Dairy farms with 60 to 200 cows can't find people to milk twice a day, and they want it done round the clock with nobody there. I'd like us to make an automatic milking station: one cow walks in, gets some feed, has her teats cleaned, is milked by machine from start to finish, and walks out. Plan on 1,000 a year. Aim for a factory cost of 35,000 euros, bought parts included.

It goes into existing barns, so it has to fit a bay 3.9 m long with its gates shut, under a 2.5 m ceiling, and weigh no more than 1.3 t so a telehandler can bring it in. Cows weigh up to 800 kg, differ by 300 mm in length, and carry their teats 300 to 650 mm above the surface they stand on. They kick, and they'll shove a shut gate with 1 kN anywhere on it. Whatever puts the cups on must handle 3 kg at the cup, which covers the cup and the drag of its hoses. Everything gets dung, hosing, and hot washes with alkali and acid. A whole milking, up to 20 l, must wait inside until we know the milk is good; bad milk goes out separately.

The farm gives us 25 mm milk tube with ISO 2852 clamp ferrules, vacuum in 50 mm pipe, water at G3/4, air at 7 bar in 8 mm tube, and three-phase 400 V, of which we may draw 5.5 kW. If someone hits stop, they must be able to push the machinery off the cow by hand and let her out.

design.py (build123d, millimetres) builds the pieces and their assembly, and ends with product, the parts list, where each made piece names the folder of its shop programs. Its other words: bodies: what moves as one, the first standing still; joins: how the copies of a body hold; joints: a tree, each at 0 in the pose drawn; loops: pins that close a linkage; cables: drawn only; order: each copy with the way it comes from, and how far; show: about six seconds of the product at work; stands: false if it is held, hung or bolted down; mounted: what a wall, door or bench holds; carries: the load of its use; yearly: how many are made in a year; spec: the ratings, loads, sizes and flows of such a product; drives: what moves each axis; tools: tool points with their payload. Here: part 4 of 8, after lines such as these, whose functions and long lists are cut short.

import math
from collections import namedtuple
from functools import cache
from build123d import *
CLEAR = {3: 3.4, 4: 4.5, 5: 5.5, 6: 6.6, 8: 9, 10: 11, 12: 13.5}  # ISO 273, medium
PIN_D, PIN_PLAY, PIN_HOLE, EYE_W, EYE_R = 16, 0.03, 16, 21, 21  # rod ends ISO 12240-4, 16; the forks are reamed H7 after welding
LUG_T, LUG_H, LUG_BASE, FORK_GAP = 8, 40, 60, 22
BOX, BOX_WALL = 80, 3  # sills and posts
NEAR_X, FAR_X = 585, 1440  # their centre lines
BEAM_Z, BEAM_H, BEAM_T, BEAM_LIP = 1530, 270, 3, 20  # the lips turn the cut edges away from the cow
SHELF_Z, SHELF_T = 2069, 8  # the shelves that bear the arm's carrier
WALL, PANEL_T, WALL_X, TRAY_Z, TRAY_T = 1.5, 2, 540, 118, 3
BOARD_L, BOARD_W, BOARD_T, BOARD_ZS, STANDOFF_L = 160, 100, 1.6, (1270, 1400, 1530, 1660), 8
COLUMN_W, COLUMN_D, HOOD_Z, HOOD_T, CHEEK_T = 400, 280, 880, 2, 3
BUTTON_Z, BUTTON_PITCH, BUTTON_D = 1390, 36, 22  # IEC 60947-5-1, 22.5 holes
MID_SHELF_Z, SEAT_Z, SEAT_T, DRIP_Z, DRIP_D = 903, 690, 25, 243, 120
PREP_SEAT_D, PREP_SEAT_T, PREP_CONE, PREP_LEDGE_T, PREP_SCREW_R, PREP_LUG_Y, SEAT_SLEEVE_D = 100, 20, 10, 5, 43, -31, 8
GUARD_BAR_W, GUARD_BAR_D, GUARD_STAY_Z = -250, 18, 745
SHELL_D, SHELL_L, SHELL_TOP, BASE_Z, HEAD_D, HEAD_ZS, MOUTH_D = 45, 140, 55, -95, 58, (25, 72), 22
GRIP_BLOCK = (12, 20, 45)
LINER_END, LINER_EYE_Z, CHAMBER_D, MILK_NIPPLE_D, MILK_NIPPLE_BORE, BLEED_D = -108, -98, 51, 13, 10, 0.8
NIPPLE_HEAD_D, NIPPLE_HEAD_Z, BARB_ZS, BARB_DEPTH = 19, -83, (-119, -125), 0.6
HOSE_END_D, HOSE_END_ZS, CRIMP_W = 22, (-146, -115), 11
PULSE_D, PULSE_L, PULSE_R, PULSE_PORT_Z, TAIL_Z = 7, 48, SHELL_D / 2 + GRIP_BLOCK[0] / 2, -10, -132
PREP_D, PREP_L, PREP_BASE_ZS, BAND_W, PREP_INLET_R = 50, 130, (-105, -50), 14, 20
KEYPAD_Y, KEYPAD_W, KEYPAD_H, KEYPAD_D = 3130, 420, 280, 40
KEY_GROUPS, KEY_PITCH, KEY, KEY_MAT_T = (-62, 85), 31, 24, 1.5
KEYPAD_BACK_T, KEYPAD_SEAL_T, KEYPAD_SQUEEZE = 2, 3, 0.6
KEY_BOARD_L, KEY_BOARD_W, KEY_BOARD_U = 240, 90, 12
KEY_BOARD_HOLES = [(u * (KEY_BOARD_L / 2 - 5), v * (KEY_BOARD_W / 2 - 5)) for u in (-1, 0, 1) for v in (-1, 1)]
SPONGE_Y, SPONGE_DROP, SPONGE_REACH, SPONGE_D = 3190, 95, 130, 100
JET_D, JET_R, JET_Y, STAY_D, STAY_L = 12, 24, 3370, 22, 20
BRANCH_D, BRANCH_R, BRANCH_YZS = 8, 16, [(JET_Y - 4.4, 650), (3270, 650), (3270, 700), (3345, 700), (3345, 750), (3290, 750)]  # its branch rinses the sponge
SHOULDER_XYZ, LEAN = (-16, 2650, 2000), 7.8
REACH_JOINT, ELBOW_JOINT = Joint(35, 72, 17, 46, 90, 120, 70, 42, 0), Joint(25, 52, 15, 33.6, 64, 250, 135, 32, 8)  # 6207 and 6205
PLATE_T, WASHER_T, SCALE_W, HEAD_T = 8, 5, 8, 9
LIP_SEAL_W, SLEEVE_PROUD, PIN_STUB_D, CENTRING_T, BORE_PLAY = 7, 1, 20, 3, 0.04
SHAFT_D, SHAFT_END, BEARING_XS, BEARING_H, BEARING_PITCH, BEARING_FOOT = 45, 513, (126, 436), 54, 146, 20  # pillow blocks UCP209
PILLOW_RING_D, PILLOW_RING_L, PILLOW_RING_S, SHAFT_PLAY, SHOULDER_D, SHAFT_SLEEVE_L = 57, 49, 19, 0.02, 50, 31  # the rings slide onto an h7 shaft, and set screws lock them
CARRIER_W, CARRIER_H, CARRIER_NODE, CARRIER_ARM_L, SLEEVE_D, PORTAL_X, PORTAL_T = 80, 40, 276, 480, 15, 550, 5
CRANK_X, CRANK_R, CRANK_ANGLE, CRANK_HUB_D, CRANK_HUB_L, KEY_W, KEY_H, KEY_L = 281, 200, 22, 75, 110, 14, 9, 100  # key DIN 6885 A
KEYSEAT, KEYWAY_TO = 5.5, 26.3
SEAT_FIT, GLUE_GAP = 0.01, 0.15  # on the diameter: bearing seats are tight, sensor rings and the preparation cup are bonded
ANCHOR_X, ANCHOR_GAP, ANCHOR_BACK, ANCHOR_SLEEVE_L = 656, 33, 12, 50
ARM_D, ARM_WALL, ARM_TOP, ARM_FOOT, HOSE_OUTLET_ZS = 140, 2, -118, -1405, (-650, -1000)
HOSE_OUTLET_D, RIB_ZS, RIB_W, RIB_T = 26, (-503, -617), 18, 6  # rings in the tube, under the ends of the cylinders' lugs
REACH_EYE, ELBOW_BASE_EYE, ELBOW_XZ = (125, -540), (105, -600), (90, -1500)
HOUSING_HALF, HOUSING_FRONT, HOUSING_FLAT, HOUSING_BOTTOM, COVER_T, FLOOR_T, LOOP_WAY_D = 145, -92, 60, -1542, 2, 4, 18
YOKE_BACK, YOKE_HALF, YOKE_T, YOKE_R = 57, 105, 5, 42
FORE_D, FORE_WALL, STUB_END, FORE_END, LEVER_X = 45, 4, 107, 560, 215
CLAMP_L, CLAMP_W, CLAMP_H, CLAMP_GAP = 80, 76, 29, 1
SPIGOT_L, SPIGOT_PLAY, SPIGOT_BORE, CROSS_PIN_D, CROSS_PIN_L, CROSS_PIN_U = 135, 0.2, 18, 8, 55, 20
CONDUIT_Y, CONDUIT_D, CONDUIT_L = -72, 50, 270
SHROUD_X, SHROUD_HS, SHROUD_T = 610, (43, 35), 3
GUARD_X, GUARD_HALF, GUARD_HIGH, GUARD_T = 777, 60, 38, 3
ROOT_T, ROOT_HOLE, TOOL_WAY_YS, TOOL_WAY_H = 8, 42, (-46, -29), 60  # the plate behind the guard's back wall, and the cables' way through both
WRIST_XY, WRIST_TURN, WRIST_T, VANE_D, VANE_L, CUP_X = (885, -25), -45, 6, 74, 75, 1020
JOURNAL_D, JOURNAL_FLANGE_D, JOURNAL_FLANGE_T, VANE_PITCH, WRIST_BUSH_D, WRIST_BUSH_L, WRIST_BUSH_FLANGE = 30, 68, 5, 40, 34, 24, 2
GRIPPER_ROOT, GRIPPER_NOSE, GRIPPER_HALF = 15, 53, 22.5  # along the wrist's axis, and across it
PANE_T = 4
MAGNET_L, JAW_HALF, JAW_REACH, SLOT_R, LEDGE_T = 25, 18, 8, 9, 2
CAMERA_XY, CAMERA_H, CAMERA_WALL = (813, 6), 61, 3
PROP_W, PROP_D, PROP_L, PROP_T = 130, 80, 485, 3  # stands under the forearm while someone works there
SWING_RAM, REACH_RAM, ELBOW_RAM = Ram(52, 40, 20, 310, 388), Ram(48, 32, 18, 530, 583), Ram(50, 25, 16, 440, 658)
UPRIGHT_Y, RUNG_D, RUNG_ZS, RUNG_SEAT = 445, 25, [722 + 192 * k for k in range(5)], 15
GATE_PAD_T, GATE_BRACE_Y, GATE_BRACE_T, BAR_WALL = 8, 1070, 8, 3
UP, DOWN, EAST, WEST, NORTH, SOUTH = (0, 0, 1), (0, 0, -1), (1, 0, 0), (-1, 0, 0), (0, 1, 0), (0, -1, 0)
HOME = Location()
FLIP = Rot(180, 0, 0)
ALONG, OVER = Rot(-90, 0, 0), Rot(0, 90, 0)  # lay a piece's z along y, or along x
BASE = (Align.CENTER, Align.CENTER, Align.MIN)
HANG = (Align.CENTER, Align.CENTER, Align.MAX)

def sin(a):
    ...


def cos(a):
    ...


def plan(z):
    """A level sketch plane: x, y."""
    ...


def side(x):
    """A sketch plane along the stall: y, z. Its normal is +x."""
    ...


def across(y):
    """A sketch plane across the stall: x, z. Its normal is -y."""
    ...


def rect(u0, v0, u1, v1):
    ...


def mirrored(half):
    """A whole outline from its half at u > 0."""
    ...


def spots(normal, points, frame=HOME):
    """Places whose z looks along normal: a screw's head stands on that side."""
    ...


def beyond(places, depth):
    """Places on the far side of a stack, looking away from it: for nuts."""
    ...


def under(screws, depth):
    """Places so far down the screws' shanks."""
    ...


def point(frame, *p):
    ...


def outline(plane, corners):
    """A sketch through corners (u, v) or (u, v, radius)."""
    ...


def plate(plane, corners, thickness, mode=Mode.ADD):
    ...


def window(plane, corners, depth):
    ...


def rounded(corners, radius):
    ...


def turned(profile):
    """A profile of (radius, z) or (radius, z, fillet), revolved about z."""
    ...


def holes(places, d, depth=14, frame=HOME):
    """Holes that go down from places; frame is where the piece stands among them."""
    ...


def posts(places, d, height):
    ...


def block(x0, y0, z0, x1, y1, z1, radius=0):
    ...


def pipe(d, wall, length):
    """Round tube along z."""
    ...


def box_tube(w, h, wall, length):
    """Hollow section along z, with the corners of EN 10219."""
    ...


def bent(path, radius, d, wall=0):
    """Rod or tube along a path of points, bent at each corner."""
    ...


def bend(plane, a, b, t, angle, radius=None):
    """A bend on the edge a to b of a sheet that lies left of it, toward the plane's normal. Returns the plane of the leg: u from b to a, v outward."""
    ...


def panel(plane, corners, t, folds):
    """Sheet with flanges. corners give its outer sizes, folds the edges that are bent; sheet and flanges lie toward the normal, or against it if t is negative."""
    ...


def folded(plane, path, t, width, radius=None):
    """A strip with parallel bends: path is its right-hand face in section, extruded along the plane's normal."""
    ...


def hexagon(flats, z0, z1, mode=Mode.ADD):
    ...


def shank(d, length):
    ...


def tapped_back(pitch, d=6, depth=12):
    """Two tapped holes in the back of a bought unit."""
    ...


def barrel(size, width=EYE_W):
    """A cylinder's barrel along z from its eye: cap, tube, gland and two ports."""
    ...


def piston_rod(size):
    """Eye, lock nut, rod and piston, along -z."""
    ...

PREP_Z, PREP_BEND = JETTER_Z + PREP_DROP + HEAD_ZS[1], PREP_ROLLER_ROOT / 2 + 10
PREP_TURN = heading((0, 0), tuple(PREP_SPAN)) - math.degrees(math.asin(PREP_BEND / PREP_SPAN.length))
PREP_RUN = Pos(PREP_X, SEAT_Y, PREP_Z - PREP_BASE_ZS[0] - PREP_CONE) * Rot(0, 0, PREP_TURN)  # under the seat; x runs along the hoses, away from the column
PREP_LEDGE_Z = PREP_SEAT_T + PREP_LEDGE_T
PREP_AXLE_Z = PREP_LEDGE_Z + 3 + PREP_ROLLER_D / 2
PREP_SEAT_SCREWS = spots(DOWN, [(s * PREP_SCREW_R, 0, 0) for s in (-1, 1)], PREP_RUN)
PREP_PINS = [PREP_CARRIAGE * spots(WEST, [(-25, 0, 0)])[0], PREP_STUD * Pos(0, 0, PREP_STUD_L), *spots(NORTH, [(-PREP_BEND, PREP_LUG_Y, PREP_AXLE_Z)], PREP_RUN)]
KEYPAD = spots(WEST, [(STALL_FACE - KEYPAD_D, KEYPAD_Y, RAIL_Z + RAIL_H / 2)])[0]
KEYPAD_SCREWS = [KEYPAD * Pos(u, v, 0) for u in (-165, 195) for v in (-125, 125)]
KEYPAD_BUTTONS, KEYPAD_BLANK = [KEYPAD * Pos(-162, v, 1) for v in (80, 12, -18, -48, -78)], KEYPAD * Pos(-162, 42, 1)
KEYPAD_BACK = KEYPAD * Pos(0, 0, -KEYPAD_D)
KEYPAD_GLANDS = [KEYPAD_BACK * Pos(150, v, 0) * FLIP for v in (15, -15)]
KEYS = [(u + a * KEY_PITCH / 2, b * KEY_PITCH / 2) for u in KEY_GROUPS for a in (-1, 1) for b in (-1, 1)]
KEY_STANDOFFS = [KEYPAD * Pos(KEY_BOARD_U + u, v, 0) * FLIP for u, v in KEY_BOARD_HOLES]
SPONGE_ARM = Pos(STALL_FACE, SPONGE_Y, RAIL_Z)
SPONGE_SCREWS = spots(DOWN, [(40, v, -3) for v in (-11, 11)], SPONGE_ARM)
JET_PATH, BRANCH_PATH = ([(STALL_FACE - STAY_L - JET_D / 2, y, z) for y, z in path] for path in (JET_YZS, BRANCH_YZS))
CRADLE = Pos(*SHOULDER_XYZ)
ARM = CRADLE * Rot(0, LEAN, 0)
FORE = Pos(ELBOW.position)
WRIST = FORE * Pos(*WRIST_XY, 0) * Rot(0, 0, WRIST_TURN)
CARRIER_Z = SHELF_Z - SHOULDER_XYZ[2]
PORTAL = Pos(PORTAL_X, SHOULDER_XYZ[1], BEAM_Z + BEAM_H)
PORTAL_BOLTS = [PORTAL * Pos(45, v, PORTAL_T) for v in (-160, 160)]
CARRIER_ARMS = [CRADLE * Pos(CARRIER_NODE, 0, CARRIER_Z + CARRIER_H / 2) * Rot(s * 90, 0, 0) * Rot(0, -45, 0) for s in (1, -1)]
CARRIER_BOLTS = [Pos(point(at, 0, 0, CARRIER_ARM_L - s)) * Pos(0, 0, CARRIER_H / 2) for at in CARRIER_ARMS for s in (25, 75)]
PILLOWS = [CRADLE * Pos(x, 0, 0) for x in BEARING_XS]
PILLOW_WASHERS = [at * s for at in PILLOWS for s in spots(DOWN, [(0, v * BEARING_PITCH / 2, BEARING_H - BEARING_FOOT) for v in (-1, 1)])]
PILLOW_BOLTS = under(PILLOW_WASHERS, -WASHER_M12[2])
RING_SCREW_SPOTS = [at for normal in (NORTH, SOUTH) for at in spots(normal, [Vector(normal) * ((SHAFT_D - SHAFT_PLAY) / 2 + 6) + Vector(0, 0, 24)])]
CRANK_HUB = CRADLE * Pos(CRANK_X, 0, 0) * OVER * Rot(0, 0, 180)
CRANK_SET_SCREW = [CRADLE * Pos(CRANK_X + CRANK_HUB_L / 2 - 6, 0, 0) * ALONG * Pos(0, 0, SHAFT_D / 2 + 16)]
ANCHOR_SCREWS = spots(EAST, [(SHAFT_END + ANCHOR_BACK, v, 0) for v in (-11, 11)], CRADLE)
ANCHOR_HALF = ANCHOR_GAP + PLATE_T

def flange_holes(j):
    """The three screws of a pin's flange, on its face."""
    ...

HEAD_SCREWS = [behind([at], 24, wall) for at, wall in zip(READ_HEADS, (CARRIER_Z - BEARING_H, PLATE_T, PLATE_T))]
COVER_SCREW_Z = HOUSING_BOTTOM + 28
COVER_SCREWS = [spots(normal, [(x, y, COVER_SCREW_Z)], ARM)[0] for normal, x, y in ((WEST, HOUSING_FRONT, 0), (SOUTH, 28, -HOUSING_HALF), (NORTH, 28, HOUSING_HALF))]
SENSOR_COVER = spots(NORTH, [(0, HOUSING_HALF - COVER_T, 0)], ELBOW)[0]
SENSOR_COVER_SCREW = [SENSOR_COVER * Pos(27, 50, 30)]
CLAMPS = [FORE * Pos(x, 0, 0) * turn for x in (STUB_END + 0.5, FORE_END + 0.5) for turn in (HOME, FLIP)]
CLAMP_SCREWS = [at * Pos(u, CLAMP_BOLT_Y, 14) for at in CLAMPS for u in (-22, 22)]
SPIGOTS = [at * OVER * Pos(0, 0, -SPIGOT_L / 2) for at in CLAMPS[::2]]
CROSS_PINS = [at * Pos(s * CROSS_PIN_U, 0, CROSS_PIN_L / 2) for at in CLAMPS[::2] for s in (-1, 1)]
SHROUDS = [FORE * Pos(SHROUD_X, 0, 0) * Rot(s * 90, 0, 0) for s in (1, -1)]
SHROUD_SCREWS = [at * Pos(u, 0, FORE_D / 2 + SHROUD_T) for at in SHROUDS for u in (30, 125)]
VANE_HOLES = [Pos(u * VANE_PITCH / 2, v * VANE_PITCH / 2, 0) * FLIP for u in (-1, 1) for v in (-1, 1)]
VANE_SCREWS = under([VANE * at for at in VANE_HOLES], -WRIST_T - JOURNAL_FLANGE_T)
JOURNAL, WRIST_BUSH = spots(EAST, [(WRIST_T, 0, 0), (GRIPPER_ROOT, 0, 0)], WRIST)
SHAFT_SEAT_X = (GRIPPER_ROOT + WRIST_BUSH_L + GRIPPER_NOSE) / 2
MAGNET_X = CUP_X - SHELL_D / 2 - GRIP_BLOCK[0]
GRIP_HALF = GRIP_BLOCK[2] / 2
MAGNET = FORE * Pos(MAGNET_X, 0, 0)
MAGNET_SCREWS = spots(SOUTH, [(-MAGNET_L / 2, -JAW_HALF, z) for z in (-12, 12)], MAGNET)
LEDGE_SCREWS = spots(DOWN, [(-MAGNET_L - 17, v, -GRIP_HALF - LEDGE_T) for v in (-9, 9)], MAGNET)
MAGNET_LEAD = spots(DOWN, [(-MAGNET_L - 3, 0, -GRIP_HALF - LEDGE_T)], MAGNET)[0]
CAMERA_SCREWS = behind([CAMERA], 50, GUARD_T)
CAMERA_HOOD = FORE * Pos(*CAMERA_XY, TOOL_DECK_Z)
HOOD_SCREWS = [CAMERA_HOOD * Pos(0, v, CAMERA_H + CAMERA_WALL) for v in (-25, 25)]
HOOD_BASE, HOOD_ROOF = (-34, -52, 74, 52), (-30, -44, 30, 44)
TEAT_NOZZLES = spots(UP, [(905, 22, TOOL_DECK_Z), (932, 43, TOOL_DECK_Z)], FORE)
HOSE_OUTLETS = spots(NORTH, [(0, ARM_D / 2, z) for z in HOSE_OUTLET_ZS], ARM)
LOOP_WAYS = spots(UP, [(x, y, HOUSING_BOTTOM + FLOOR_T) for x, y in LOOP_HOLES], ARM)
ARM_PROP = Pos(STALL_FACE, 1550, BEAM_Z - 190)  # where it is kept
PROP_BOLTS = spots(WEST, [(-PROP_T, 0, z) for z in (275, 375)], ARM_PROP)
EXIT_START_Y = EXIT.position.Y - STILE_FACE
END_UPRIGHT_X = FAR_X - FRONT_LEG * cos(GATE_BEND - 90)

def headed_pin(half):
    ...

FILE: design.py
def make_guard_stay():
    with BuildPart() as p:
        posts([HOME], 8, -GUARD_BAR_W - (GUARD_BAR_D + COLUMN_W) / 2)
    return p.part


def make_guard_switch():
    with BuildPart() as p:
        block(-20, -8, 0, 20, 8, 10, 2)
        posts([HOME], 10, 80)
        block(-15, -26, 80, 15, 26, 118, 4)
        tapped_back(24, 5, 9)
    return p.part


def make_prep_lug():
    """Hangs from the seat shelf, and bears the last roller and the ledge."""
    top = SEAT_Z - TRAY_T - PREP_RUN.position.Z
    with BuildPart() as p:
        plate(across(PREP_LUG_Y), [(-PREP_BEND - 20, top), (-12, top), (-12, PREP_AXLE_Z, 30), (20, PREP_LEDGE_Z), (-PREP_SEAT_D / 2, PREP_LEDGE_Z), (-PREP_BEND - 20, PREP_AXLE_Z - 10, 30)], LUG_T)
        holes(PREP_PINS[2:], 8, frame=PREP_RUN)
    return p.part


def make_prep_ledge():
    reach, edge = PREP_SEAT_D / 2 + 3, PREP_LUG_Y - LUG_T - 4
    with BuildPart() as p:
        plate(plan(PREP_SEAT_T), rounded([(-reach, edge), (24, edge), (reach, -10), (reach, 10), (24, 28), (-24, 28), (-reach, 10)], 6), PREP_LEDGE_T)
        window(plan(PREP_SEAT_T), rounded(rect(-19, -28, 19, 17), 10), PREP_LEDGE_T)  # wider than the seat's holes, so the hoses touch only acetal
        holes(PREP_SEAT_SCREWS, 6, PREP_LEDGE_Z, PREP_RUN)
    return p.part


def make_prep_seat():
    """The thick hose draws the cup into the cone; the water hose, in its own hole, turns the block toward the gripper."""
    r, floor = PREP_SEAT_D / 2, PREP_D / 2 + 1
    with BuildPart() as p:
        turned([(11.5, PREP_SEAT_T), (r, PREP_SEAT_T), (r, 0), (floor + PREP_CONE, 0), (floor, PREP_CONE), (13.5, PREP_CONE), (11.5, PREP_CONE + 2)])
        holes([Pos(0, 0, PREP_SEAT_T) * Rot(0, 0, -PREP_TURN) * Pos(0, -PREP_INLET_R, 0)], 11, PREP_SEAT_T)
        holes(PREP_SEAT_SCREWS, SEAT_SLEEVE_D, PREP_SEAT_T, PREP_RUN)  # steel sleeves bear the screws' clamp
    return p.part


def make_spray_nozzle():
    with BuildPart() as p:
        turned([(1, -16), (2.2, -16), (2.2, -6), (3, -6), (3, 0), (5, 0), (5, 14), (3, 18), (0.5, 18), (0.5, 12), (1, 12)])
        hexagon(11, 0, 5)
        holes([Pos(0, 0, 5)], 2, 5)
    return p.part


# Cups

def make_cup_shell():
    with BuildPart() as p:
        pipe(SHELL_D, 1.5, SHELL_L)
        holes(spots(WEST, [(-SHELL_D / 2, 0, PULSE_PORT_Z + SHELL_L - SHELL_TOP)]), 4, 5)  # to the room round the liner
    return p.part


def make_cup_block():
    thick, wide, long = GRIP_BLOCK
    with BuildPart() as p:
        block(-thick, -wide / 2, -long / 2, 0, wide / 2, long / 2, 2)
        holes(spots(DOWN, [(-thick / 2, 0, -long / 2)]), PULSE_D - 1, long / 2 + PULSE_PORT_Z + 5)  # pulse passage
        holes(spots(EAST, [(0, 0, PULSE_PORT_Z)]), 4, thick / 2)
    return p.part


def make_pulse_tube():
    with BuildPart() as p:
        pipe(PULSE_D, 0.5, PULSE_L)
    return p.part


def make_cup_base():
    """Closes the shell; the liner's end is pulled through its eye."""
    top, r = SHELL_TOP - SHELL_L, SHELL_D / 2
    with BuildPart() as p:
        turned([(r - 3, top), (r, top), (r, BASE_Z - 3.5), (r - 9, BASE_Z - 12.5), (12, BASE_Z - 12.5), (12, LINER_EYE_Z), (9, LINER_EYE_Z), (9, top - 7), (11, top - 5), (r - 3, top - 5)])
    return p.part


def make_liner():
    """A thin lip over the mouthpiece chamber seals on the teat, and two ribs in the skirt on the shell."""
    low, top = HEAD_ZS
    skirt, bore, chamber, bead = SHELL_D / 2 - 0.6, MOUTH_D / 2, CHAMBER_D / 2, LINER_EYE_Z + 0.8
    grip, seat = MILK_NIPPLE_D / 2 - 0.4, NIPPLE_HEAD_D / 2 - 0.3
    with BuildPart() as p:
        turned([(bore, top - 0.5), (HEAD_D / 2 - 1, top, 6), (HEAD_D / 2, low), (skirt, low), (skirt, low + 4), (chamber + 0.5, low + 5, 2), (chamber + 0.5, SHELL_TOP - 3, 2), (skirt, SHELL_TOP - 2.5),
                (skirt, SHELL_TOP), (20.5, SHELL_TOP), (bore + 2.3, SHELL_TOP - 9), (bore + 1.5, -55), (11.7, -89.7), (9.3, -92.1), (9.3, bead),
                (11, bead), (11, bead - 2), (8.5, LINER_END), (grip, LINER_END), (grip, NIPPLE_HEAD_Z - 2.8 - seat + grip), (seat, NIPPLE_HEAD_Z - 2.8), (seat, NIPPLE_HEAD_Z), (bore - 1, -55), (bore - 0.2, SHELL_TOP - 8, 4),
                (19.5, SHELL_TOP + 2.2), (chamber, SHELL_TOP + 2.2, 2), (chamber, top - 2.5, 3), (bore, top - 2.5)])
    return p.part


def make_milk_nipple():
    """Dropped in through the liner's mouth. Its head is wider than the base's eye, so the hose tows the steel cup, and its shank locks the liner's bead.
    The bleed admits 8 l/min of air, which carries the milk over the retractor's roller."""
    r, head, bore, top = MILK_NIPPLE_D / 2, NIPPLE_HEAD_D / 2, MILK_NIPPLE_BORE / 2, NIPPLE_HEAD_Z
    grooves = [corner for z in BARB_ZS for corner in ((r, z), (r - BARB_DEPTH, z), (r - BARB_DEPTH, z - 3), (r, z - 3))]
    with BuildPart() as p:
        turned([(head - 0.8, top), (head, top), (head, top - 2.5), (r, top - 2.5 - head + r), *grooves, (r, TAIL_Z + 1.5), (r - 0.6, TAIL_Z), (bore, TAIL_Z), (bore, top - 4)])
        holes(spots(EAST, [(r, 0, LINER_END - 4)]), BLEED_D, 2)
    return p.part


def make_hose_end():
    """The milk hose's thickened end; a ring crimps it into the nipple's grooves."""
    (low, top), r, bore = HOSE_END_ZS, HOSE_END_D / 2, MILK_NIPPLE_D / 2 - 0.4
    with BuildPart() as p:
        turned([(bore, top), (r, top, 1), (r, TAIL_Z), (7.5, low), (MILK_NIPPLE_BORE / 2, low), (MILK_NIPPLE_BORE / 2, TAIL_Z - 0.5), (bore, TAIL_Z - 0.5)])
    return p.part


def make_cup_foot():
    """A rubber boot over the base; its cone lies in the magazine's seat."""
    r = SHELL_D / 2
    with BuildPart() as p:
        turned([(r - 0.4, -77), (24, -77), (24, -101), (15, -110), (11.5, -110), (11.5, BASE_Z - 12.5), (r - 9, BASE_Z - 12.5), (r - 0.4, BASE_Z - 3.9)])
    return p.part


def make_prep_head():
    low, top = HEAD_ZS
    with BuildPart() as p:
        turned([(14, top, 2), (31, top, 8), (33, low), (PREP_D / 2 - 0.7, low), (PREP_D / 2 - 0.7, SHELL_TOP + 3), (19, SHELL_TOP + 3), (19, top - 8), (14, top - 5)])
    return p.part


def make_prep_shell():
    with BuildPart() as p:
        pipe(PREP_D, 3, PREP_L)
    return p.part


def make_prep_sleeve():
    """Water and air pass from the gap round it through its holes, and swirl round the teat."""
    with BuildPart() as p:
        turned([(15.5, 3), (PREP_D / 2, 3), (PREP_D / 2, 0), (18, 0), (15, -PREP_L), (12.5, -PREP_L)])
        holes([Rot(0, 0, 90 * k + 30 * row) * spots(EAST, [(18, 0, -15 - 18 * row)])[0] for row in range(4) for k in range(4)], 2, 6)
    return p.part


def make_prep_base():
    low, top = PREP_BASE_ZS
    seat = SHELL_TOP - PREP_L
    with BuildPart() as p:
        turned([((PREP_D + GLUE_GAP) / 2, top), (31, top), (31, low + 6), (25, low), (8, low), (8, low - 24), (7, low - 25), (6, low - 25), (6, low + 12), (13, seat), ((PREP_D + GLUE_GAP) / 2, seat)])
        holes([Pos(PREP_INLET_R, 0, seat)], PULSE_D + 0.1, 35)  # water and air inlet
        holes(spots(SOUTH, [(0, -31, low + 22)]), 12, 8)  # for a pin spanner
    return p.part


def make_prep_band():
    with BuildPart() as p:
        pipe(PREP_D + 4, 1.9, BAND_W)
    return p.part


def make_prep_block():
    with BuildPart() as p:
        block(-8, -GRIP_BLOCK[1] / 2, PREP_BASE_ZS[1] + 6, 0, GRIP_BLOCK[1] / 2, HEAD_ZS[0] - 2, 2)
    return p.part


# Keypad and camera sponge

def key_windows(z):
    for u, v in KEYS:
        window(plan(z), rounded(rect(u - KEY / 2 - 0.7, v - KEY / 2 - 0.7, u + KEY / 2 + 0.7, v + KEY / 2 + 0.7), 4), 2)


def make_keypad_box():
    """Its rim presses into the seal on the back plate. Its corner seams are welded shut; the beads are not drawn"""
    with BuildPart() as p:
        panel(plan(0), rect(-KEYPAD_W / 2, -KEYPAD_H / 2, KEYPAD_W / 2, KEYPAD_H / 2), -WALL, {k: KEYPAD_D - KEYPAD_BACK_T - KEYPAD_SEAL_T + KEYPAD_SQUEEZE for k in range(4)})
        key_windows(-WALL)
        holes(KEYPAD_BUTTONS + [KEYPAD_BLANK], BUTTON_D + 0.5, frame=KEYPAD)
        holes(KEYPAD_SCREWS, CLEAR[5], frame=KEYPAD)
        holes(beyond(KEY_STANDOFFS, 0), 4.2, frame=KEYPAD)
    return p.part


def make_keypad_spacer():
    with BuildPart() as p:
        pipe(10, 2, KEYPAD_D - WALL - KEYPAD_BACK_T)
    return p.part


def keypad_outline(more):
    return rounded(rect(-KEYPAD_W / 2 - more, -KEYPAD_H / 2 - more, KEYPAD_W / 2 + more, KEYPAD_H / 2 + more), 4)


def make_keypad_back():
    with BuildPart() as p:
        plate(plan(0), keypad_outline(3), KEYPAD_BACK_T)
        holes(KEYPAD_SCREWS, CLEAR[5], KEYPAD_D + 1, KEYPAD_BACK)
        holes(KEYPAD_GLANDS, 12.3, frame=KEYPAD_BACK)
    return p.part


def make_keypad_seal():
    with BuildPart() as p:
        plate(plan(0), keypad_outline(3), KEYPAD_SEAL_T)
        window(plan(0), keypad_outline(-8), KEYPAD_SEAL_T)
    return p.part


def make_cable_gland():
    with BuildPart() as p:
        turned([(0, -8), (6, -8), (6, 5), (7, 5), (7, 20, 3), (0, 20)])
        hexagon(15, 0, 5)
        Hole(3)
    return p.part


def make_keypad_face():
    with BuildPart() as p:
        plate(plan(0), rounded(rect(-190, -106, 190, 106), 16), 1)
        key_windows(0)
        holes(KEYPAD_BUTTONS + [KEYPAD_BLANK], BUTTON_D + 0.5, frame=KEYPAD)
    return p.part


def key_mat_body():
    with BuildPart() as p:
        block(-34, -34, -KEY_MAT_T, 34, 34, 0, 4)
        with BuildSketch() as keys:
            with GridLocations(KEY_PITCH, KEY_PITCH, 2, 2):
                RectangleRounded(KEY, KEY, 4)
        extrude(keys.sketch, 5)
    return p.part


def make_key_mat():
    with BuildPart() as p:
        add(key_mat_body())
        with Locations((0, 0, -KEY_MAT_T)), GridLocations(KEY_PITCH, KEY_PITCH, 2, 2):
            Cylinder(6, 0.2, align=BASE, mode=Mode.SUBTRACT)  # free play over each switch
    return p.part


def make_key_board():
    with BuildPart() as p:
        plate(plan(0), rect(-KEY_BOARD_L / 2, -KEY_BOARD_W / 2, KEY_BOARD_L / 2, KEY_BOARD_W / 2), BOARD_T)
        holes([Pos(u, v, BOARD_T) for u, v in KEY_BOARD_HOLES], 3.2)
    return p.part


def make_sponge_arm():
    with BuildPart() as p:
        folded(across(20), [(58, 0), (15, 0), (15, 3 - SPONGE_DROP), (-SPONGE_REACH, 3 - SPONGE_DROP)], 3, 40)
        holes(SPONGE_SCREWS, CLEAR[5], frame=SPONGE_ARM)
    return p.part


def make_pipe_stay():
    with BuildPart() as p:
        posts([HOME], STAY_D, STAY_L)  # stands the jet pipe off the wall
    return p.part


def make_jet_pipe():
    with BuildPart() as p:
        bent(JET_PATH, JET_R, JET_D, 1.5)
        holes(spots(SOUTH, [(JET_PATH[0][0], JET_Y - JET_D / 2, BRANCH_YZS[0][1])]), BRANCH_D + 0.2, JET_D / 2)
    return p.part


def make_sponge_pipe():
    with BuildPart() as p:
        bent(BRANCH_PATH, BRANCH_R, BRANCH_D, 1)
    return p.part


def make_jet_nozzle(d):
    r = d / 2
    with BuildPart() as p:
        turned([(r - 0.4, -20), (r + 3, -20), (r + 3, 14), (r, 22), (1, 22), (1, 12), (r - 1.5, 0), (r - 0.4, 0)])
    return p.part


def make_sponge():
    with BuildPart() as p:
        turned([(0, 0), (SPONGE_D / 2, 0, 15), (SPONGE_D / 2, 95, 30), (0, 95)])
        window(plan(0), rect(-20, -1.3, 20, 1.3), 75)
    return p.part


# Arm: carrier and swing axis

def make_bearing_plate():
    x0, x1 = BEARING_XS[0] - 35, BEARING_XS[1] + 35
    half = [(x0, 98, 10), (x0 + 70, 98, 20), (x0 + 130, 55, 30), (x1 - 130, 55, 30), (x1 - 70, 98, 20), (x1, 98, 10)]
    with BuildPart() as p:
        plate(plan(BEARING_H), half + [(x, -y, r) for x, y, r in reversed(half)], CARRIER_Z - BEARING_H)
        holes(PILLOW_BOLTS, 12, 40, CRADLE)
        holes(HEAD_SCREWS[0], CLEAR[4], 40, CRADLE)
    return p.part


def make_carrier_stem():
    with BuildPart() as p:
        box_tube(CARRIER_H, CARRIER_W, BOX_WALL, PORTAL_X - SHOULDER_XYZ[0] - CARRIER_NODE + 45)
    return p.part


def make_carrier_arm():
    """Its inner end is mitred to lie against the stem."""
    with BuildPart() as p:
        box_tube(CARRIER_W, CARRIER_H, BOX_WALL, CARRIER_ARM_L)
        split(bisect_by=Plane((0, 0, CARRIER_W / 2 / sin(45)), z_dir=(1, 0, 1)))
        holes(CARRIER_BOLTS[:2], SLEEVE_D + 0.2, CARRIER_H, CARRIER_ARMS[0])
    return p.part


def make_carrier_sleeve():
    """Keeps the bolts from crushing the arm's section."""
    with BuildPart() as p:
        pipe(SLEEVE_D, (SLEEVE_D - CLEAR[8]) / 2, CARRIER_H)
    return p.part


def make_portal():
    """Stands on the beam and bears the stem; the reach cylinder passes through it."""
    top = SHELF_Z + CARRIER_H + 10 - BEAM_Z - BEAM_H
    with BuildPart() as p:
        panel(side(0), mirrored([(190, 0), (190, 40), (150, top - 30), (60, top)]), PORTAL_T, {7: 70})
        window(side(0), mirrored([(140, 28, 15), (115, 248, 30)]), PORTAL_T)
        holes(PORTAL_BOLTS, CLEAR[8], frame=PORTAL)
    return p.part


def make_pillow_block():
    with BuildPart() as p:
        block(-27, -95, BEARING_H - BEARING_FOOT, 27, 95, BEARING_H, 10)
        plate(side(-17), [(-55, BEARING_H - 5), (-52, -52, 50), (52, -52, 50), (55, BEARING_H - 5)], 34)
        holes(spots(EAST, [(30, 0, 0)]), PILLOW_RING_D, 60)
        holes(PILLOW_WASHERS[:2], 17, BEARING_FOOT, PILLOWS[0])
    return p.part


def make_pillow_ring():
    with BuildPart() as p:
        with Locations((0, 0, -PILLOW_RING_S)):
            Cylinder(PILLOW_RING_D / 2, PILLOW_RING_L, align=BASE)
        Hole(SHAFT_D / 2)
        holes(under(RING_SCREW_SPOTS, -1), 6, 9)
    return p.part


def make_shaft_sleeve():
    """Spaces the sensor's ring and the crank from the first bearing, which stands against the shaft's shoulder."""
    with BuildPart() as p:
        pipe(SHOULDER_D + 1, 2.5, SHAFT_SLEEVE_L)
    return p.part


def make_swing_shaft():
    r, start, shoulder = (SHAFT_D - SHAFT_PLAY) / 2, REACH_JOINT.hub_d / 2, BEARING_XS[0] - PILLOW_RING_S
    with BuildPart() as p:
        turned([(0, start), (SHOULDER_D / 2, start), (SHOULDER_D / 2, shoulder), (r, shoulder), (r, SHAFT_END - 1), (r - 1, SHAFT_END), (0, SHAFT_END)])
        with BuildSketch(side(KEYSEAT - SHAFT_D / 2)):
            with Locations((0, CRANK_X)):
                SlotOverall(KEY_L, KEY_W, rotation=90)
        extrude(amount=-6, mode=Mode.SUBTRACT)
        holes(ANCHOR_SCREWS, 8, ANCHOR_BACK + 16, CRADLE * OVER)
    return p.part


def make_key():
    with BuildPart() as p:
        with BuildSketch():
            SlotOverall(KEY_L, KEY_W)
        extrude(amount=KEY_H)
    return p.part


def make_crank_hub():
    r, bore, half = CRANK_HUB_D / 2, SHAFT_D / 2 + 0.05, CRANK_HUB_L / 2
    with BuildPart() as p:
        turned([(bore, -half), (r, -half), (r, half), (bore + 1, half), (bore, half - 1)])
        window(plan(-half), rect(0, -KEY_W / 2, KEYWAY_TO, KEY_W / 2), CRANK_HUB_L)
        holes(CRANK_SET_SCREW, 8, 18, CRANK_HUB)
    return p.part


def teardrop(r, length, tip):
    """A lever's outline from a ring at the origin to an eye along x."""
    with BuildSketch() as sketch:
        lean = math.degrees(math.asin((r - tip) / length))
        Circle(r)
        with Locations((length, 0)):
            Circle(tip)
        Polygon((r * sin(lean), -r * cos(lean)), (length + tip * sin(lean), -tip * cos(lean)), (length + tip * sin(lean), tip * cos(lean)), (r * sin(lean), r * cos(lean)), align=None)
    return sketch.sketch


def make_crank_cheek():
    with BuildPart() as p:
        extrude(teardrop(CRANK_HUB_D / 2 + 10, CRANK_R, EYE_R), PLATE_T)
        holes([Pos(0, 0, PLATE_T)], CRANK_HUB_D + 0.3)
        holes([Pos(CRANK_R, 0, PLATE_T)], PIN_HOLE)
    return p.part


def make_hub_ear():
    with BuildPart() as p:
        extrude(teardrop(REACH_JOINT.hub_d / 2 + 9, 78, 18), PLATE_T)
        holes([Pos(0, 0, PLATE_T)], REACH_JOINT.hub_d + 0.3)
    return p.part


def make_anchor_back():
    with BuildPart() as p:
        plate(side(SHAFT_END), rounded(rect(-ANCHOR_GAP, -30, ANCHOR_GAP, 30), 4), ANCHOR_BACK)
        holes(ANCHOR_SCREWS, CLEAR[8], frame=CRADLE)
    return p.part


def make_anchor_sleeve():
    """Takes the reach cylinder's bending moment into the shaft; the two screws bear only its pull."""
    bore = SHAFT_D / 2 + 0.05
    with BuildPart() as p:
        turned([(bore, ANCHOR_SLEEVE_L), (ANCHOR_GAP, ANCHOR_SLEEVE_L), (ANCHOR_GAP, 0), (bore + 1, 0), (bore, 1)])
    return p.part


def make_anchor_cheek():
    start = SHAFT_END - ANCHOR_SLEEVE_L + 5 - ANCHOR_X
    with BuildPart() as p:
        plate(across(PLATE_T), [(start, -22), (22, -22, 20), (22, 22, 20), (start, 22)], PLATE_T)
        holes(spots(NORTH, [(0, PLATE_T, 0)]), PIN_HOLE)
    return p.part


def make_anchor_pin():
    with BuildPart() as p:
        headed_pin(ANCHOR_HALF)
    return p.part


def make_set_screw(d, length):
    with BuildPart() as p:
        shank(d, length)
        hexagon(d / 2, -d / 2, 0, Mode.SUBTRACT)
    return p.part


def make_read_head():
    with BuildPart() as p:
        block(-17, -10, 0, 17, 10, HEAD_T, 2)
        tapped_back(24, 4, HEAD_T - 1)
    return p.part


# Arm: the reach and elbow joints are built alike

def hub(j):
    r, seat, half, bore, depth = j.hub_d / 2, (j.outside - SEAT_FIT) / 2, j.hub_l / 2, j.outside / 2 - 4, j.width + j.seal
    end = [(bore, half - depth), (seat, half - depth), (seat, half - 0.7), (seat + 0.7, half), (r - 0.7, half), (r, half - 0.7)]
    turned(end + [(u, -v) for u, v in reversed(end)])

def bearing_depth(j):
    """From a cheek's outer face to its bearing."""
    return j.gap + PLATE_T - j.hub_l / 2 + j.seal


def axle(j):
    """Its shoulder lies in one cheek and bears on the first bearing; its long nose finds the distance tube."""
    r, shoulder, step, length = j.bore / 2 - 0.01, j.collar / 2 - 0.01, bearing_depth(j), 2 * (j.gap + PLATE_T) - 1
    turned([(0, -WASHER_T), (PIN_STUB_D / 2, -WASHER_T), (PIN_STUB_D / 2, 0), (shoulder, 0), (shoulder, step - 1.5), (shoulder - 0.8, step), (r, step),
            (r, length - 5), (r - 2, length), (5, length), (5, length - 24), (0, length - 24)])


def sleeve(j):
    """Goes over the pin's end and through the other cheek, onto the second bearing."""
    r, bore, length = j.collar / 2 - 0.01, j.bore / 2, bearing_depth(j) + SLEEVE_PROUD
    turned([(bore + 0.5, 0), (r - 0.8, 0), (r, 1.5), (r, length), (bore, length), (bore, 0.5)])


def distance_tube(j):
    pipe(j.collar, 3, j.hub_l - 2 * (j.width + j.seal))


def centring_ring(j):
    """Holds the distance tube within half a millimetre of the hub's axis until the pin is in."""
    pipe(j.outside - 9, (j.outside - 9 - j.collar - 0.2) / 2, CENTRING_T)


def pin_flange(j):
    pipe(j.collar + 32, (j.collar + 32 - PIN_STUB_D - 0.2) / 2, WASHER_T)
    holes(under(flange_holes(j), -WASHER_T), CLEAR[5])


def cheek_holes(j, x, z):
    """The pin's bore, and the threads for its flange."""
    centre = Pos(x, PLATE_T, z) * ALONG
    holes([centre], j.collar + BORE_PLAY)
    holes([centre * at for at in flange_holes(j)], 5)


def end_washer(j):
    pipe(j.bore + 16, (j.bore + 16 - CLEAR[10]) / 2, WASHER_T)


def make_lip_seal(j):
    """Shaft seal DIN 3760 A; its lip runs on the pin's shoulder or on the sleeve."""
    r, lip = j.outside / 2 + 0.1, j.collar / 2 - 0.2
    with BuildPart() as p:
        turned([(lip + 1.5, 0), (r, 0), (r, LIP_SEAL_W), (r - 2, LIP_SEAL_W), (r - 2, 1.5), (lip + 3, 1.5), (lip + 3, LIP_SEAL_W - 1), (lip + 1, LIP_SEAL_W - 1), (lip, LIP_SEAL_W - 2.5)])
    return p.part


def make_reach_hub():
    with BuildPart() as p:
        hub(REACH_JOINT)
    return p.part


def make_reach_pin():
    with BuildPart() as p:
        axle(REACH_JOINT)
    return p.part


def make_reach_spacer():
    with BuildPart() as p:
        sleeve(REACH_JOINT)
    return p.part


def make_reach_tube():
    with BuildPart() as p:
        distance_tube(REACH_JOINT)
    return p.part


def make_reach_centring_ring():
    with BuildPart() as p:
        centring_ring(REACH_JOINT)
    return p.part


def make_reach_flange():
    with BuildPart() as p:
        pin_flange(REACH_JOINT)
    return p.part


def make_reach_washer():
    with BuildPart() as p:
        end_washer(REACH_JOINT)
    return p.part


def make_elbow_hub():
    with BuildPart() as p:
        hub(ELBOW_JOINT)
    return p.part


def make_elbow_pin():
    with BuildPart() as p:
        axle(ELBOW_JOINT)
    return p.part


def make_elbow_spacer():
    with BuildPart() as p:
        sleeve(ELBOW_JOINT)
    return p.part


def make_elbow_tube():
    with BuildPart() as p:
        distance_tube(ELBOW_JOINT)
    return p.part


def make_elbow_centring_ring():
    with BuildPart() as p:
        centring_ring(ELBOW_JOINT)
    return p.part


def make_elbow_flange():
    with BuildPart() as p:
        pin_flange(ELBOW_JOINT)
    return p.part


def make_elbow_washer():
    with BuildPart() as p:
        end_washer(ELBOW_JOINT)
    return p.part


def holding_valves(size, s):
    """A load-holding valve at each port, on the barrel's free side, so that a burst hose can't drop the arm."""
    r = size.outside / 2
    for z in (40, size.barrel_l - 80):
        block(s * (r - 5), -14, z, s * (r + 27), 14, z + 55)


def make_swing_barrel():
    with BuildPart() as p:
        barrel(SWING_RAM)
        holding_valves(SWING_RAM, 1)
    return p.part


def make_swing_rod():
    with BuildPart() as p:
        piston_rod(SWING_RAM)
    return p.part


def make_reach_barrel():
    with BuildPart() as p:
        barrel(REACH_RAM, 2 * ANCHOR_GAP - 1)
        holding_valves(REACH_RAM, -1)
    return p.part


def make_reach_rod():
    with BuildPart() as p:
        piston_rod(REACH_RAM)
    return p.part


def make_elbow_barrel():
    with BuildPart() as p:
        barrel(ELBOW_RAM)
        holding_valves(ELBOW_RAM, -1)
    return p.part


def make_elbow_rod():
    with BuildPart() as p:
        piston_rod(ELBOW_RAM)
    return p.part


def make_forearm_tube():
    with BuildPart() as p:
        pipe(FORE_D, FORE_WALL, FORE_END - STUB_END - 1)
        holes(CROSS_PINS[1:3], CROSS_PIN_D, CROSS_PIN_L, FORE * Pos(STUB_END + 1, 0, 0) * OVER)
    return p.part


def make_cross_pin():
    """Spring pin ISO 8752, drawn as it sits and without its slit"""
    r = CROSS_PIN_D / 2 + 0.02
    with BuildPart() as p:
        turned([(2.5, 0), (r - 0.5, 0), (r, -2), (r, 2 - CROSS_PIN_L), (r - 0.5, -CROSS_PIN_L), (2.5, -CROSS_PIN_L)])
    return p.part


def make_forearm_spigot():
    """Bridges a butt joint inside the tubes and takes its bending; two cross pins set the length and the roll."""
    r, bore = (FORE_D - 2 * FORE_WALL - SPIGOT_PLAY) / 2, SPIGOT_BORE / 2
    with BuildPart() as p:
        turned([(bore, 0), (r - 1, 0), (r, 2), (r, SPIGOT_L - 2), (r - 1, SPIGOT_L), (bore, SPIGOT_L)])
        holes(CROSS_PINS[:2], CROSS_PIN_D, CROSS_PIN_L, SPIGOTS[0])
    return p.part


# Upper arm and elbow housing

def make_arm_tube():
    with BuildPart() as p:
        pipe(ARM_D, ARM_WALL, ARM_TOP - ARM_FOOT)
        holes(HOSE_OUTLETS, HOSE_OUTLET_D, frame=ARM * Pos(0, 0, ARM_FOOT))  # the elbow cylinder's hoses pass with their nuts
    return p.part


def make_arm_rib():
    """Keeps the tube round under the lugs; it is welded through the wall."""
    with BuildPart() as p:
        pipe(ARM_D - 2 * ARM_WALL - 0.2, RIB_W, RIB_T)
    return p.part


def make_head_plate():
    half = REACH_JOINT.gap + PLATE_T + 8
    with BuildPart() as p:
        plate(plan(ARM_TOP), rounded(rect(-78, -half, 78, half), 14), PLATE_T)
        window(plan(ARM_TOP), rounded(rect(-62, -45, 40, 45), 35), PLATE_T)  # hose way
    return p.part


def make_head_cheek():
    with BuildPart() as p:
        plate(across(PLATE_T), mirrored([(64, ARM_TOP + PLATE_T), (36, 42, 34)]), PLATE_T)
        cheek_holes(REACH_JOINT, 0, 0)
        holes(HEAD_SCREWS[1], CLEAR[4], frame=ARM * Pos(0, REACH_JOINT.gap, 0))
    return p.part


def make_arm_lug():
    root = math.sqrt(ARM_D ** 2 - FORK_GAP ** 2) / 2 + 0.02
    (x1, z1), (x2, z2) = REACH_EYE, ELBOW_BASE_EYE
    with BuildPart() as p:
        plate(across(PLATE_T / 2), [(root, z1 + 48), (x1 + 27, z1 + 11, 20), (x2 + 16, z2 - 22, 18), (root, z2 - 22)], PLATE_T)
        holes(spots(NORTH, [(x1, PLATE_T / 2, z1), (x2, PLATE_T / 2, z2)]), PIN_HOLE)
    return p.part


def housing_plan(back, half):
    """The elbow housing's outline inside its cover."""
    inner = HOUSING_HALF - COVER_T
    return [(back, half), (inner - half + 1, half), (HOUSING_FRONT + COVER_T, HOUSING_FLAT - 1, 3), (HOUSING_FRONT + COVER_T, 1 - HOUSING_FLAT, 3), (inner - half + 1, -half), (back, -half)]


def make_elbow_roof():
    with BuildPart() as p:
        plate(plan(ARM_FOOT - PLATE_T), housing_plan(ELBOW_XZ[0] - 2, HOUSING_HALF - COVER_T - 0.3), PLATE_T)
        window(plan(ARM_FOOT - PLATE_T), rounded(rect(-62, -45, 35, 45), 35), PLATE_T)  # hose way
    return p.part


def make_elbow_cheek():
    (x, z), top = ELBOW_XZ, ARM_FOOT - PLATE_T
    frame = ARM * Pos(0, ELBOW_JOINT.gap, 0)
    with BuildPart() as p:
        plate(across(PLATE_T), [(4, top), (x - 2, top), (x + 45, z + 25, 40), (x + 45, HOUSING_BOTTOM, 38), (4, HOUSING_BOTTOM)], PLATE_T)
        cheek_holes(ELBOW_JOINT, x, z)
        holes(HEAD_SCREWS[2], CLEAR[4], frame=frame)
        holes(COVER_SCREWS[2:] + SENSOR_COVER_SCREW, 5, 45, frame)
    return p.part


def make_elbow_floor():
    with BuildPart() as p:
        plate(plan(HOUSING_BOTTOM), [(38, ELBOW_JOINT.gap), (2, ELBOW_JOINT.gap), (HOUSING_FRONT + 4, HOUSING_FLAT - 3), (HOUSING_FRONT + 4, 3 - HOUSING_FLAT), (2, -ELBOW_JOINT.gap), (38, -ELBOW_JOINT.gap)], FLOOR_T)
        holes(LOOP_WAYS[:4], LOOP_WAY_D, frame=ARM)
        holes(LOOP_WAYS[4:], 40, frame=ARM)  # takes the corrugated conduit
    return p.part


def make_cover_lug():
    with BuildPart() as p:
        plate(side(HOUSING_FRONT + COVER_T), mirrored([(12, HOUSING_BOTTOM + FLOOR_T), (12, COVER_SCREW_Z + 12, 8)]), PLATE_T)
        holes(COVER_SCREWS[:1], 5, frame=ARM)
    return p.part


def make_elbow_cover():
    half = [(42, HOUSING_HALF), (0, HOUSING_HALF), (HOUSING_FRONT, HOUSING_FLAT)]
    with BuildPart() as p:
        folded(plan(HOUSING_BOTTOM), half + [(x, -y) for x, y in reversed(half)], COVER_T, ARM_FOOT - HOUSING_BOTTOM)
        holes(COVER_SCREWS, CLEAR[5], frame=ARM)
    return p.part


def sensor_cover_body(inset=0):
    """The outside of the sensor cover, or the room in it."""
    with BuildPart() as p:
        extrude(outline(plan(0), [(44 - inset, inset - 40, 6 - inset), (44 - inset, 74 - inset, 6 - inset), (-8 + inset, 74 - inset, 12 - inset), (inset - 43, 22, 36 - inset), (inset - 43, inset - 40, 36 - inset)]), 30 - inset, taper=2)
        fillet(p.edges().group_by(Axis.Z)[-1], 4 - inset)
    return p.part


def make_sensor_cover():
    boss = SENSOR_COVER.inverse() * SENSOR_COVER_SCREW[0]
    with BuildPart() as p:
        add(sensor_cover_body())
        add(sensor_cover_body(2.5), mode=Mode.SUBTRACT)
        with Locations(boss * Pos(0, 0, -1)):
            Cone(5.2, 5.8, 29, align=HANG)
        with Locations(boss):
            Cone(CLEAR[5] / 2 + 0.6, CLEAR[5] / 2, 30, align=HANG, mode=Mode.SUBTRACT)
    return p.part


# Forearm

def make_forearm_yoke():
    reach = YOKE_BACK + YOKE_R - 2 * YOKE_T
    face = Plane((YOKE_BACK, 0, 0), x_dir=UP, z_dir=WEST)
    half = YOKE_HALF - 2 * YOKE_T
    with BuildPart() as p:
        plate(face, rect(-YOKE_R, -half, YOKE_R, half), YOKE_T)
        for a, b in (((-YOKE_R, -half), (YOKE_R, -half)), ((YOKE_R, half), (-YOKE_R, half))):
            plate(bend(face, a, b, YOKE_T, 90), [(0, 0), (2 * YOKE_R, 0), (2 * YOKE_R, reach, YOKE_R - 1), (0, reach, YOKE_R - 1)], YOKE_T)
        holes(spots(NORTH, [(0, YOKE_HALF, 0)]), ELBOW_JOINT.hub_d + 0.3, 2 * YOKE_HALF)
        holes(spots(EAST, [(YOKE_BACK, 0, 0)]), FORE_D + 0.3)
    return p.part


def make_elbow_stub():
    """Passes through the yoke, and is coped to the hub."""
    start = math.ceil(math.sqrt(ELBOW_JOINT.hub_d ** 2 - FORE_D ** 2) / 2) + 3
    with BuildPart() as p:
        with Locations((0, 0, start)):
            Cylinder(FORE_D / 2, STUB_END - start, align=BASE)
            Cylinder(FORE_D / 2 - FORE_WALL, STUB_END - start, align=BASE, mode=Mode.SUBTRACT)
        holes(spots(NORTH, [(0, FORE_D, 0)]), ELBOW_JOINT.hub_d + 0.2, 2 * FORE_D)
        holes(CROSS_PINS[:1], CROSS_PIN_D, CROSS_PIN_L, FORE * OVER)
    return p.part


def make_conduit():
    with BuildPart() as p:
        pipe(CONDUIT_D, 1.5, CONDUIT_L)
        holes(spots(EAST, [(CONDUIT_D / 2, 0, z) for z in (30, 62, 94)]), 24)  # the hoses enter from below
    return p.part


def make_clamp_half():
    """Extruded section; each half has two clearance holes on one side and two tapped ones on the other."""
    with BuildPart() as p:
        plate(side(-CLAMP_L / 2), mirrored([(CLAMP_W / 2, CLAMP_GAP), (CLAMP_W / 2, 14, 2), (22, 14, 1), (22, 20), (12, CLAMP_H)]), CLAMP_L)
        holes(spots(EAST, [(CLAMP_L / 2, 0, 0)]), FORE_D, CLAMP_L)
        holes(CLAMP_SCREWS[:2], CLEAR[6], frame=CLAMPS[0])
        holes(CLAMP_SCREWS[2:4], 6, 30, CLAMPS[0])
        holes(under(CROSS_PINS[:2], -2), CROSS_PIN_D + 0.5, CLAMP_H, CLAMPS[0])
    return p.part


def make_tool_tube():
    with BuildPart() as p:
        pipe(FORE_D, FORE_WALL, GUARD_X - FORE_END - 1)
        holes(SHROUD_SCREWS, 5, 10, FORE * Pos(FORE_END + 1, 0, 0) * OVER)
        holes(CROSS_PINS[3:], CROSS_PIN_D, CROSS_PIN_L, FORE * Pos(FORE_END + 1, 0, 0) * OVER)
    return p.part


def shroud_body(inset=0):
    """Half of the black tool housing, or the room in it."""
    rear, front = (h - inset for h in SHROUD_HS)
    length = GUARD_X - SHROUD_X - 1 - inset
    with BuildPart() as p:
        extrude(outline(plan(0), [(inset, -rear, 8 - inset), (length, -front, 6 - inset), (length, front, 6 - inset), (inset, rear, 8 - inset)]), FORE_D / 2 + SHROUD_T - inset, taper=3)
        fillet(p.edges().group_by(Axis.Z)[-1], 4 - inset)
    return p.part


def make_tool_shroud():
    with BuildPart() as p:
        add(shroud_body())
        add(shroud_body(SHROUD_T), mode=Mode.SUBTRACT)
        holes(spots(WEST, [(-1, 0, -0.2)]), FORE_D + 0.4, GUARD_X - SHROUD_X + 2)
        holes(SHROUD_SCREWS[:2], CLEAR[5], frame=SHROUDS[0])
    return p.part


def nose_x(y):
    """Where the slanted wrist plate's rear face lies at y."""
    return WRIST_XY[0] + y - WRIST_XY[1]


def tool_way(x, depth):
    window(side(x), rounded(rect(TOOL_WAY_YS[0], -TOOL_WAY_H / 2, TOOL_WAY_YS[1], TOOL_WAY_H / 2), 8), depth)  # cable way


def make_tool_guard():
    inner = GUARD_HALF - GUARD_T
    with BuildPart() as p:
        folded(plan(-GUARD_HIGH), [(nose_x(inner) + 5, GUARD_HALF), (GUARD_X, GUARD_HALF), (GUARD_X, -GUARD_HALF), (nose_x(-inner) + 9, -GUARD_HALF)], GUARD_T, 2 * GUARD_HIGH)
        for y, xs in ((GUARD_HALF + 1, (825, 855, 900, 930)), (1 - inner, (808, 836))):
            for x in xs:
                window(across(y), [(x - 4, -18), (x + 8, -18), (x + 10, 0), (x + 1, 20), (x - 11, 20), (x - 2, 0)], GUARD_T + 2)
        tool_way(GUARD_X, GUARD_T)
    return p.part


def make_tool_root_plate():
    """Takes the tube's bending to the guard's side walls. It is TIG welded all round its hole, opposite the tube's wall, and along both upright edges"""
    half = GUARD_HALF - 2 * GUARD_T
    with BuildPart() as p:
        plate(side(GUARD_X + GUARD_T), rounded(rect(-half, -GUARD_HIGH, half, GUARD_HIGH), 3), ROOT_T)
        holes(spots(EAST, [(GUARD_X + GUARD_T + ROOT_T, 0, 0)]), ROOT_HOLE)
        tool_way(GUARD_X + GUARD_T, ROOT_T)
    return p.part


def make_wrist_plate():
    inner = GUARD_HALF - GUARD_T
    with BuildPart() as p:
        plate(side(0), rect((-inner - WRIST_XY[1]) / sin(45) + WRIST_T, -GUARD_HIGH, (inner - WRIST_XY[1]) / sin(45), GUARD_HIGH), WRIST_T)
        window(side(0), [(-8, -50), (8, -50), (8, 8, 7.9), (-8, 8, 7.9)], WRIST_T)
        holes(VANE_SCREWS, CLEAR[5], frame=WRIST)
    return p.part


def make_tool_deck():
    with BuildPart() as p:
        plate(plan(GUARD_HIGH), [(GUARD_X, -GUARD_HALF, 6), (nose_x(-GUARD_HALF) + 8, -GUARD_HALF), (nose_x(GUARD_HALF - 6) + 8, GUARD_HALF - 6), (nose_x(GUARD_HALF - 6) + 8, GUARD_HALF), (GUARD_X, GUARD_HALF, 6)], GUARD_T)
        holes(CAMERA_SCREWS, CLEAR[4], frame=FORE)
        holes(TEAT_NOZZLES, CLEAR[6], frame=FORE)
        holes([CAMERA_HOOD * Pos(-18, 0, 0)], 14, frame=FORE)  # cable way
    return p.part


def make_vane_case():
    with BuildPart() as p:
        turned([(6, 0), (VANE_D / 2, 0, 2), (VANE_D / 2, VANE_L - 20, 2), (24, VANE_L - 20), (24, VANE_L, 3), (0, VANE_L), (0, 50), (14, 50), (14, 10), (6, 10)])
        holes(VANE_HOLES, 5, 10)
    return p.part


def make_vane_shaft():
    with BuildPart() as p:
        turned([(0, -GRIPPER_NOSE), (5.95, -GRIPPER_NOSE), (5.95, 10.1), (13.9, 10.1), (13.9, 49.9), (0, 49.9)])
        window(plan(-GRIPPER_NOSE), rect(-7, 5, 7, 7), 14)  # flat for the set screw
    return p.part


def make_wrist_journal():
    """The gripper turns on it, so it takes a kick's bending to the wrist plate."""
    r, bore = (JOURNAL_D - BORE_PLAY) / 2, 6.5
    shoulder, end = GRIPPER_ROOT - WRIST_T - WRIST_BUSH_FLANGE - 0.2, GRIPPER_ROOT - WRIST_T + WRIST_BUSH_L - 0.5
    with BuildPart() as p:
        turned([(bore, 0), (JOURNAL_FLANGE_D / 2, 0), (JOURNAL_FLANGE_D / 2, JOURNAL_FLANGE_T), (20, JOURNAL_FLANGE_T), (20, shoulder), (r, shoulder), (r, end - 1), (r - 1, end), (bore, end)])
        holes(VANE_SCREWS, CLEAR[5], frame=JOURNAL)
    return p.part


def make_wrist_bush():
    r, bore = WRIST_BUSH_D / 2 + 0.02, JOURNAL_D / 2 + 0.02
    with BuildPart() as p:
        turned([(bore + 0.5, -WRIST_BUSH_FLANGE), (21, -WRIST_BUSH_FLANGE), (21, 0), (r, 0), (r, WRIST_BUSH_L - 1), (r - 0.5, WRIST_BUSH_L), (bore, WRIST_BUSH_L), (bore, 0.5 - WRIST_BUSH_FLANGE)])
    return p.part


def make_gripper():
    """Its flared jaws centre the cup's block on the magnet, which is screwed in between them."""
    hub = [(10, 44, 10), (GRIPPER_ROOT, 32, 12), (GRIPPER_ROOT, -GRIPPER_HALF, 3), (GRIPPER_NOSE, -GRIPPER_HALF, 6), (GRIPPER_NOSE, GRIPPER_HALF, 10)]
    hub = [(*tuple(point(FORE.inverse() * WRIST, u, v, 0))[:2], r) for u, v, r in hub]
    slot = GRIP_BLOCK[1] / 2 + 0.05
    jaw = [(MAGNET_X + JAW_REACH, JAW_HALF, 1.5), (MAGNET_X + JAW_REACH, slot + 3.5, 1.5), (MAGNET_X, slot), (MAGNET_X - MAGNET_L - SLOT_R, slot, SLOT_R)]
    with BuildPart() as p:
        plate(plan(-GRIP_HALF), [*hub, (MAGNET_X - 45, -JAW_HALF, 12), *[(x, -y, *r) for x, y, *r in jaw], *jaw[::-1], (hub[0][0] - hub[0][1] + JAW_HALF, JAW_HALF, 10)], 2 * GRIP_HALF)
        holes([WRIST_BUSH * FLIP], WRIST_BUSH_D, WRIST_BUSH_L + 0.5, FORE)
        holes([WRIST_BUSH * FLIP], 12, GRIPPER_NOSE - GRIPPER_ROOT, FORE)
        holes([WRIST * Pos(SHAFT_SEAT_X, 0, GRIP_HALF)], 6, GRIP_HALF - 2, FORE)
        holes(MAGNET_SCREWS, CLEAR[4], JAW_HALF, FORE)
        holes(under(MAGNET_SCREWS, JAW_HALF), 4, JAW_HALF, FORE)
        holes(LEDGE_SCREWS, 4, LEDGE_T + 8, FORE)
    return p.part


def make_gripper_magnet():
    with BuildPart() as p:
        block(-MAGNET_L, -GRIP_BLOCK[1] / 2, -GRIP_HALF, 0, GRIP_BLOCK[1] / 2, GRIP_HALF)
        window(side(-0.5), rounded(rect(-8, 2 - GRIP_HALF, 8, GRIP_HALF - 2), 3), 0.5)
        block(-1, -3, 7 - GRIP_HALF, 0, 3, GRIP_HALF - 7)  # centre pole
        posts([MAGNET.inverse() * MAGNET_LEAD * Pos(0, 0, -16)], 11, 24)  # moulded cable outlet
        holes(MAGNET_SCREWS, CLEAR[4], 2 * JAW_HALF, MAGNET)
    return p.part


def make_gripper_ledge():
    """The cup's block stands on it, so the magnet need not bear the weight in shear; the notch clears the pulse tube."""
    half = [(-MAGNET_L - 23, JAW_HALF - 3, 4), (JAW_REACH, JAW_HALF - 3, 3), (JAW_REACH, 6, 1), (1.5, 4.5, 2)]
    with BuildPart() as p:
        plate(plan(-GRIP_HALF - LEDGE_T), half + [(x, -y, r) for x, y, r in reversed(half)], LEDGE_T)
        holes(LEDGE_SCREWS, CLEAR[4], frame=MAGNET)
        holes([MAGNET_LEAD], 12, frame=MAGNET)
    return p.part


def make_camera():
    with BuildPart() as p:
        block(-38, -25, 0, 38, 10, CAMERA_H, 4)
        posts(spots(SOUTH, [(u, -25, 28) for u in (-20, 0, 20)]), 17, 9)  # lens between two lamps
        tapped_back(50, 4, 10)
        holes([Pos(u, 0, CAMERA_H) for u in (-25, 25)], 4, 10)
    return p.part


def hood_body(inset=0):
    """The camera hood's faceted outside, or the room in it."""
    high = CAMERA_H + CAMERA_WALL
    section = lambda z: [b + (r - b) * z / high + k * inset for b, r, k in zip(HOOD_BASE, HOOD_ROOF, (1, 1, -1.2, -1))]
    with BuildPart() as p:
        loft([outline(plan(z), rounded(rect(*section(z)), 8 - inset)) for z in (0, high - inset)], ruled=True)
        fillet(p.edges().group_by(Axis.Z)[-1], 4.5 - inset)
    return p.part


def make_camera_hood():
    with BuildPart() as p:
        add(hood_body())
        add(hood_body(CAMERA_WALL), mode=Mode.SUBTRACT)
        window(plan(0), rounded(rect(40, -30, 64, 30), 4), CAMERA_H)
        holes(HOOD_SCREWS, CLEAR[4], frame=CAMERA_HOOD)
    return p.part


def make_camera_pane():
    with BuildPart() as p:
        block(-37, -30, 0, 37, 30, PANE_T, 6)
        chamfer(p.edges().group_by(Axis.Z)[-1], 1)
    return p.part


def make_arm_prop():
    """Stands on the floor under the forearm's tube, which lies in its two notches."""
    half = PROP_W / 2
    with BuildPart() as p:
        folded(plan(0), [(-PROP_D, -half), (0, -half), (0, half), (-PROP_D, half)], PROP_T, PROP_L)
        holes(spots(NORTH, [(-PROP_D / 2, half, PROP_L + 8)]), FORE_D + 1, PROP_W)
        holes(PROP_BOLTS, CLEAR[6], frame=ARM_PROP)
    return p.part


def make_gate_rung():
    with BuildPart() as p:
        pipe(RUNG_D, 2, FAR_X - END_UPRIGHT_X - 2 * RUNG_SEAT)
    return p.part


def make_gate_side_rail():
    with BuildPart() as p:
        pipe(RUNG_D, BAR_WALL, EXIT_START_Y - UPRIGHT_Y - RUNG_SEAT)
    return p.part
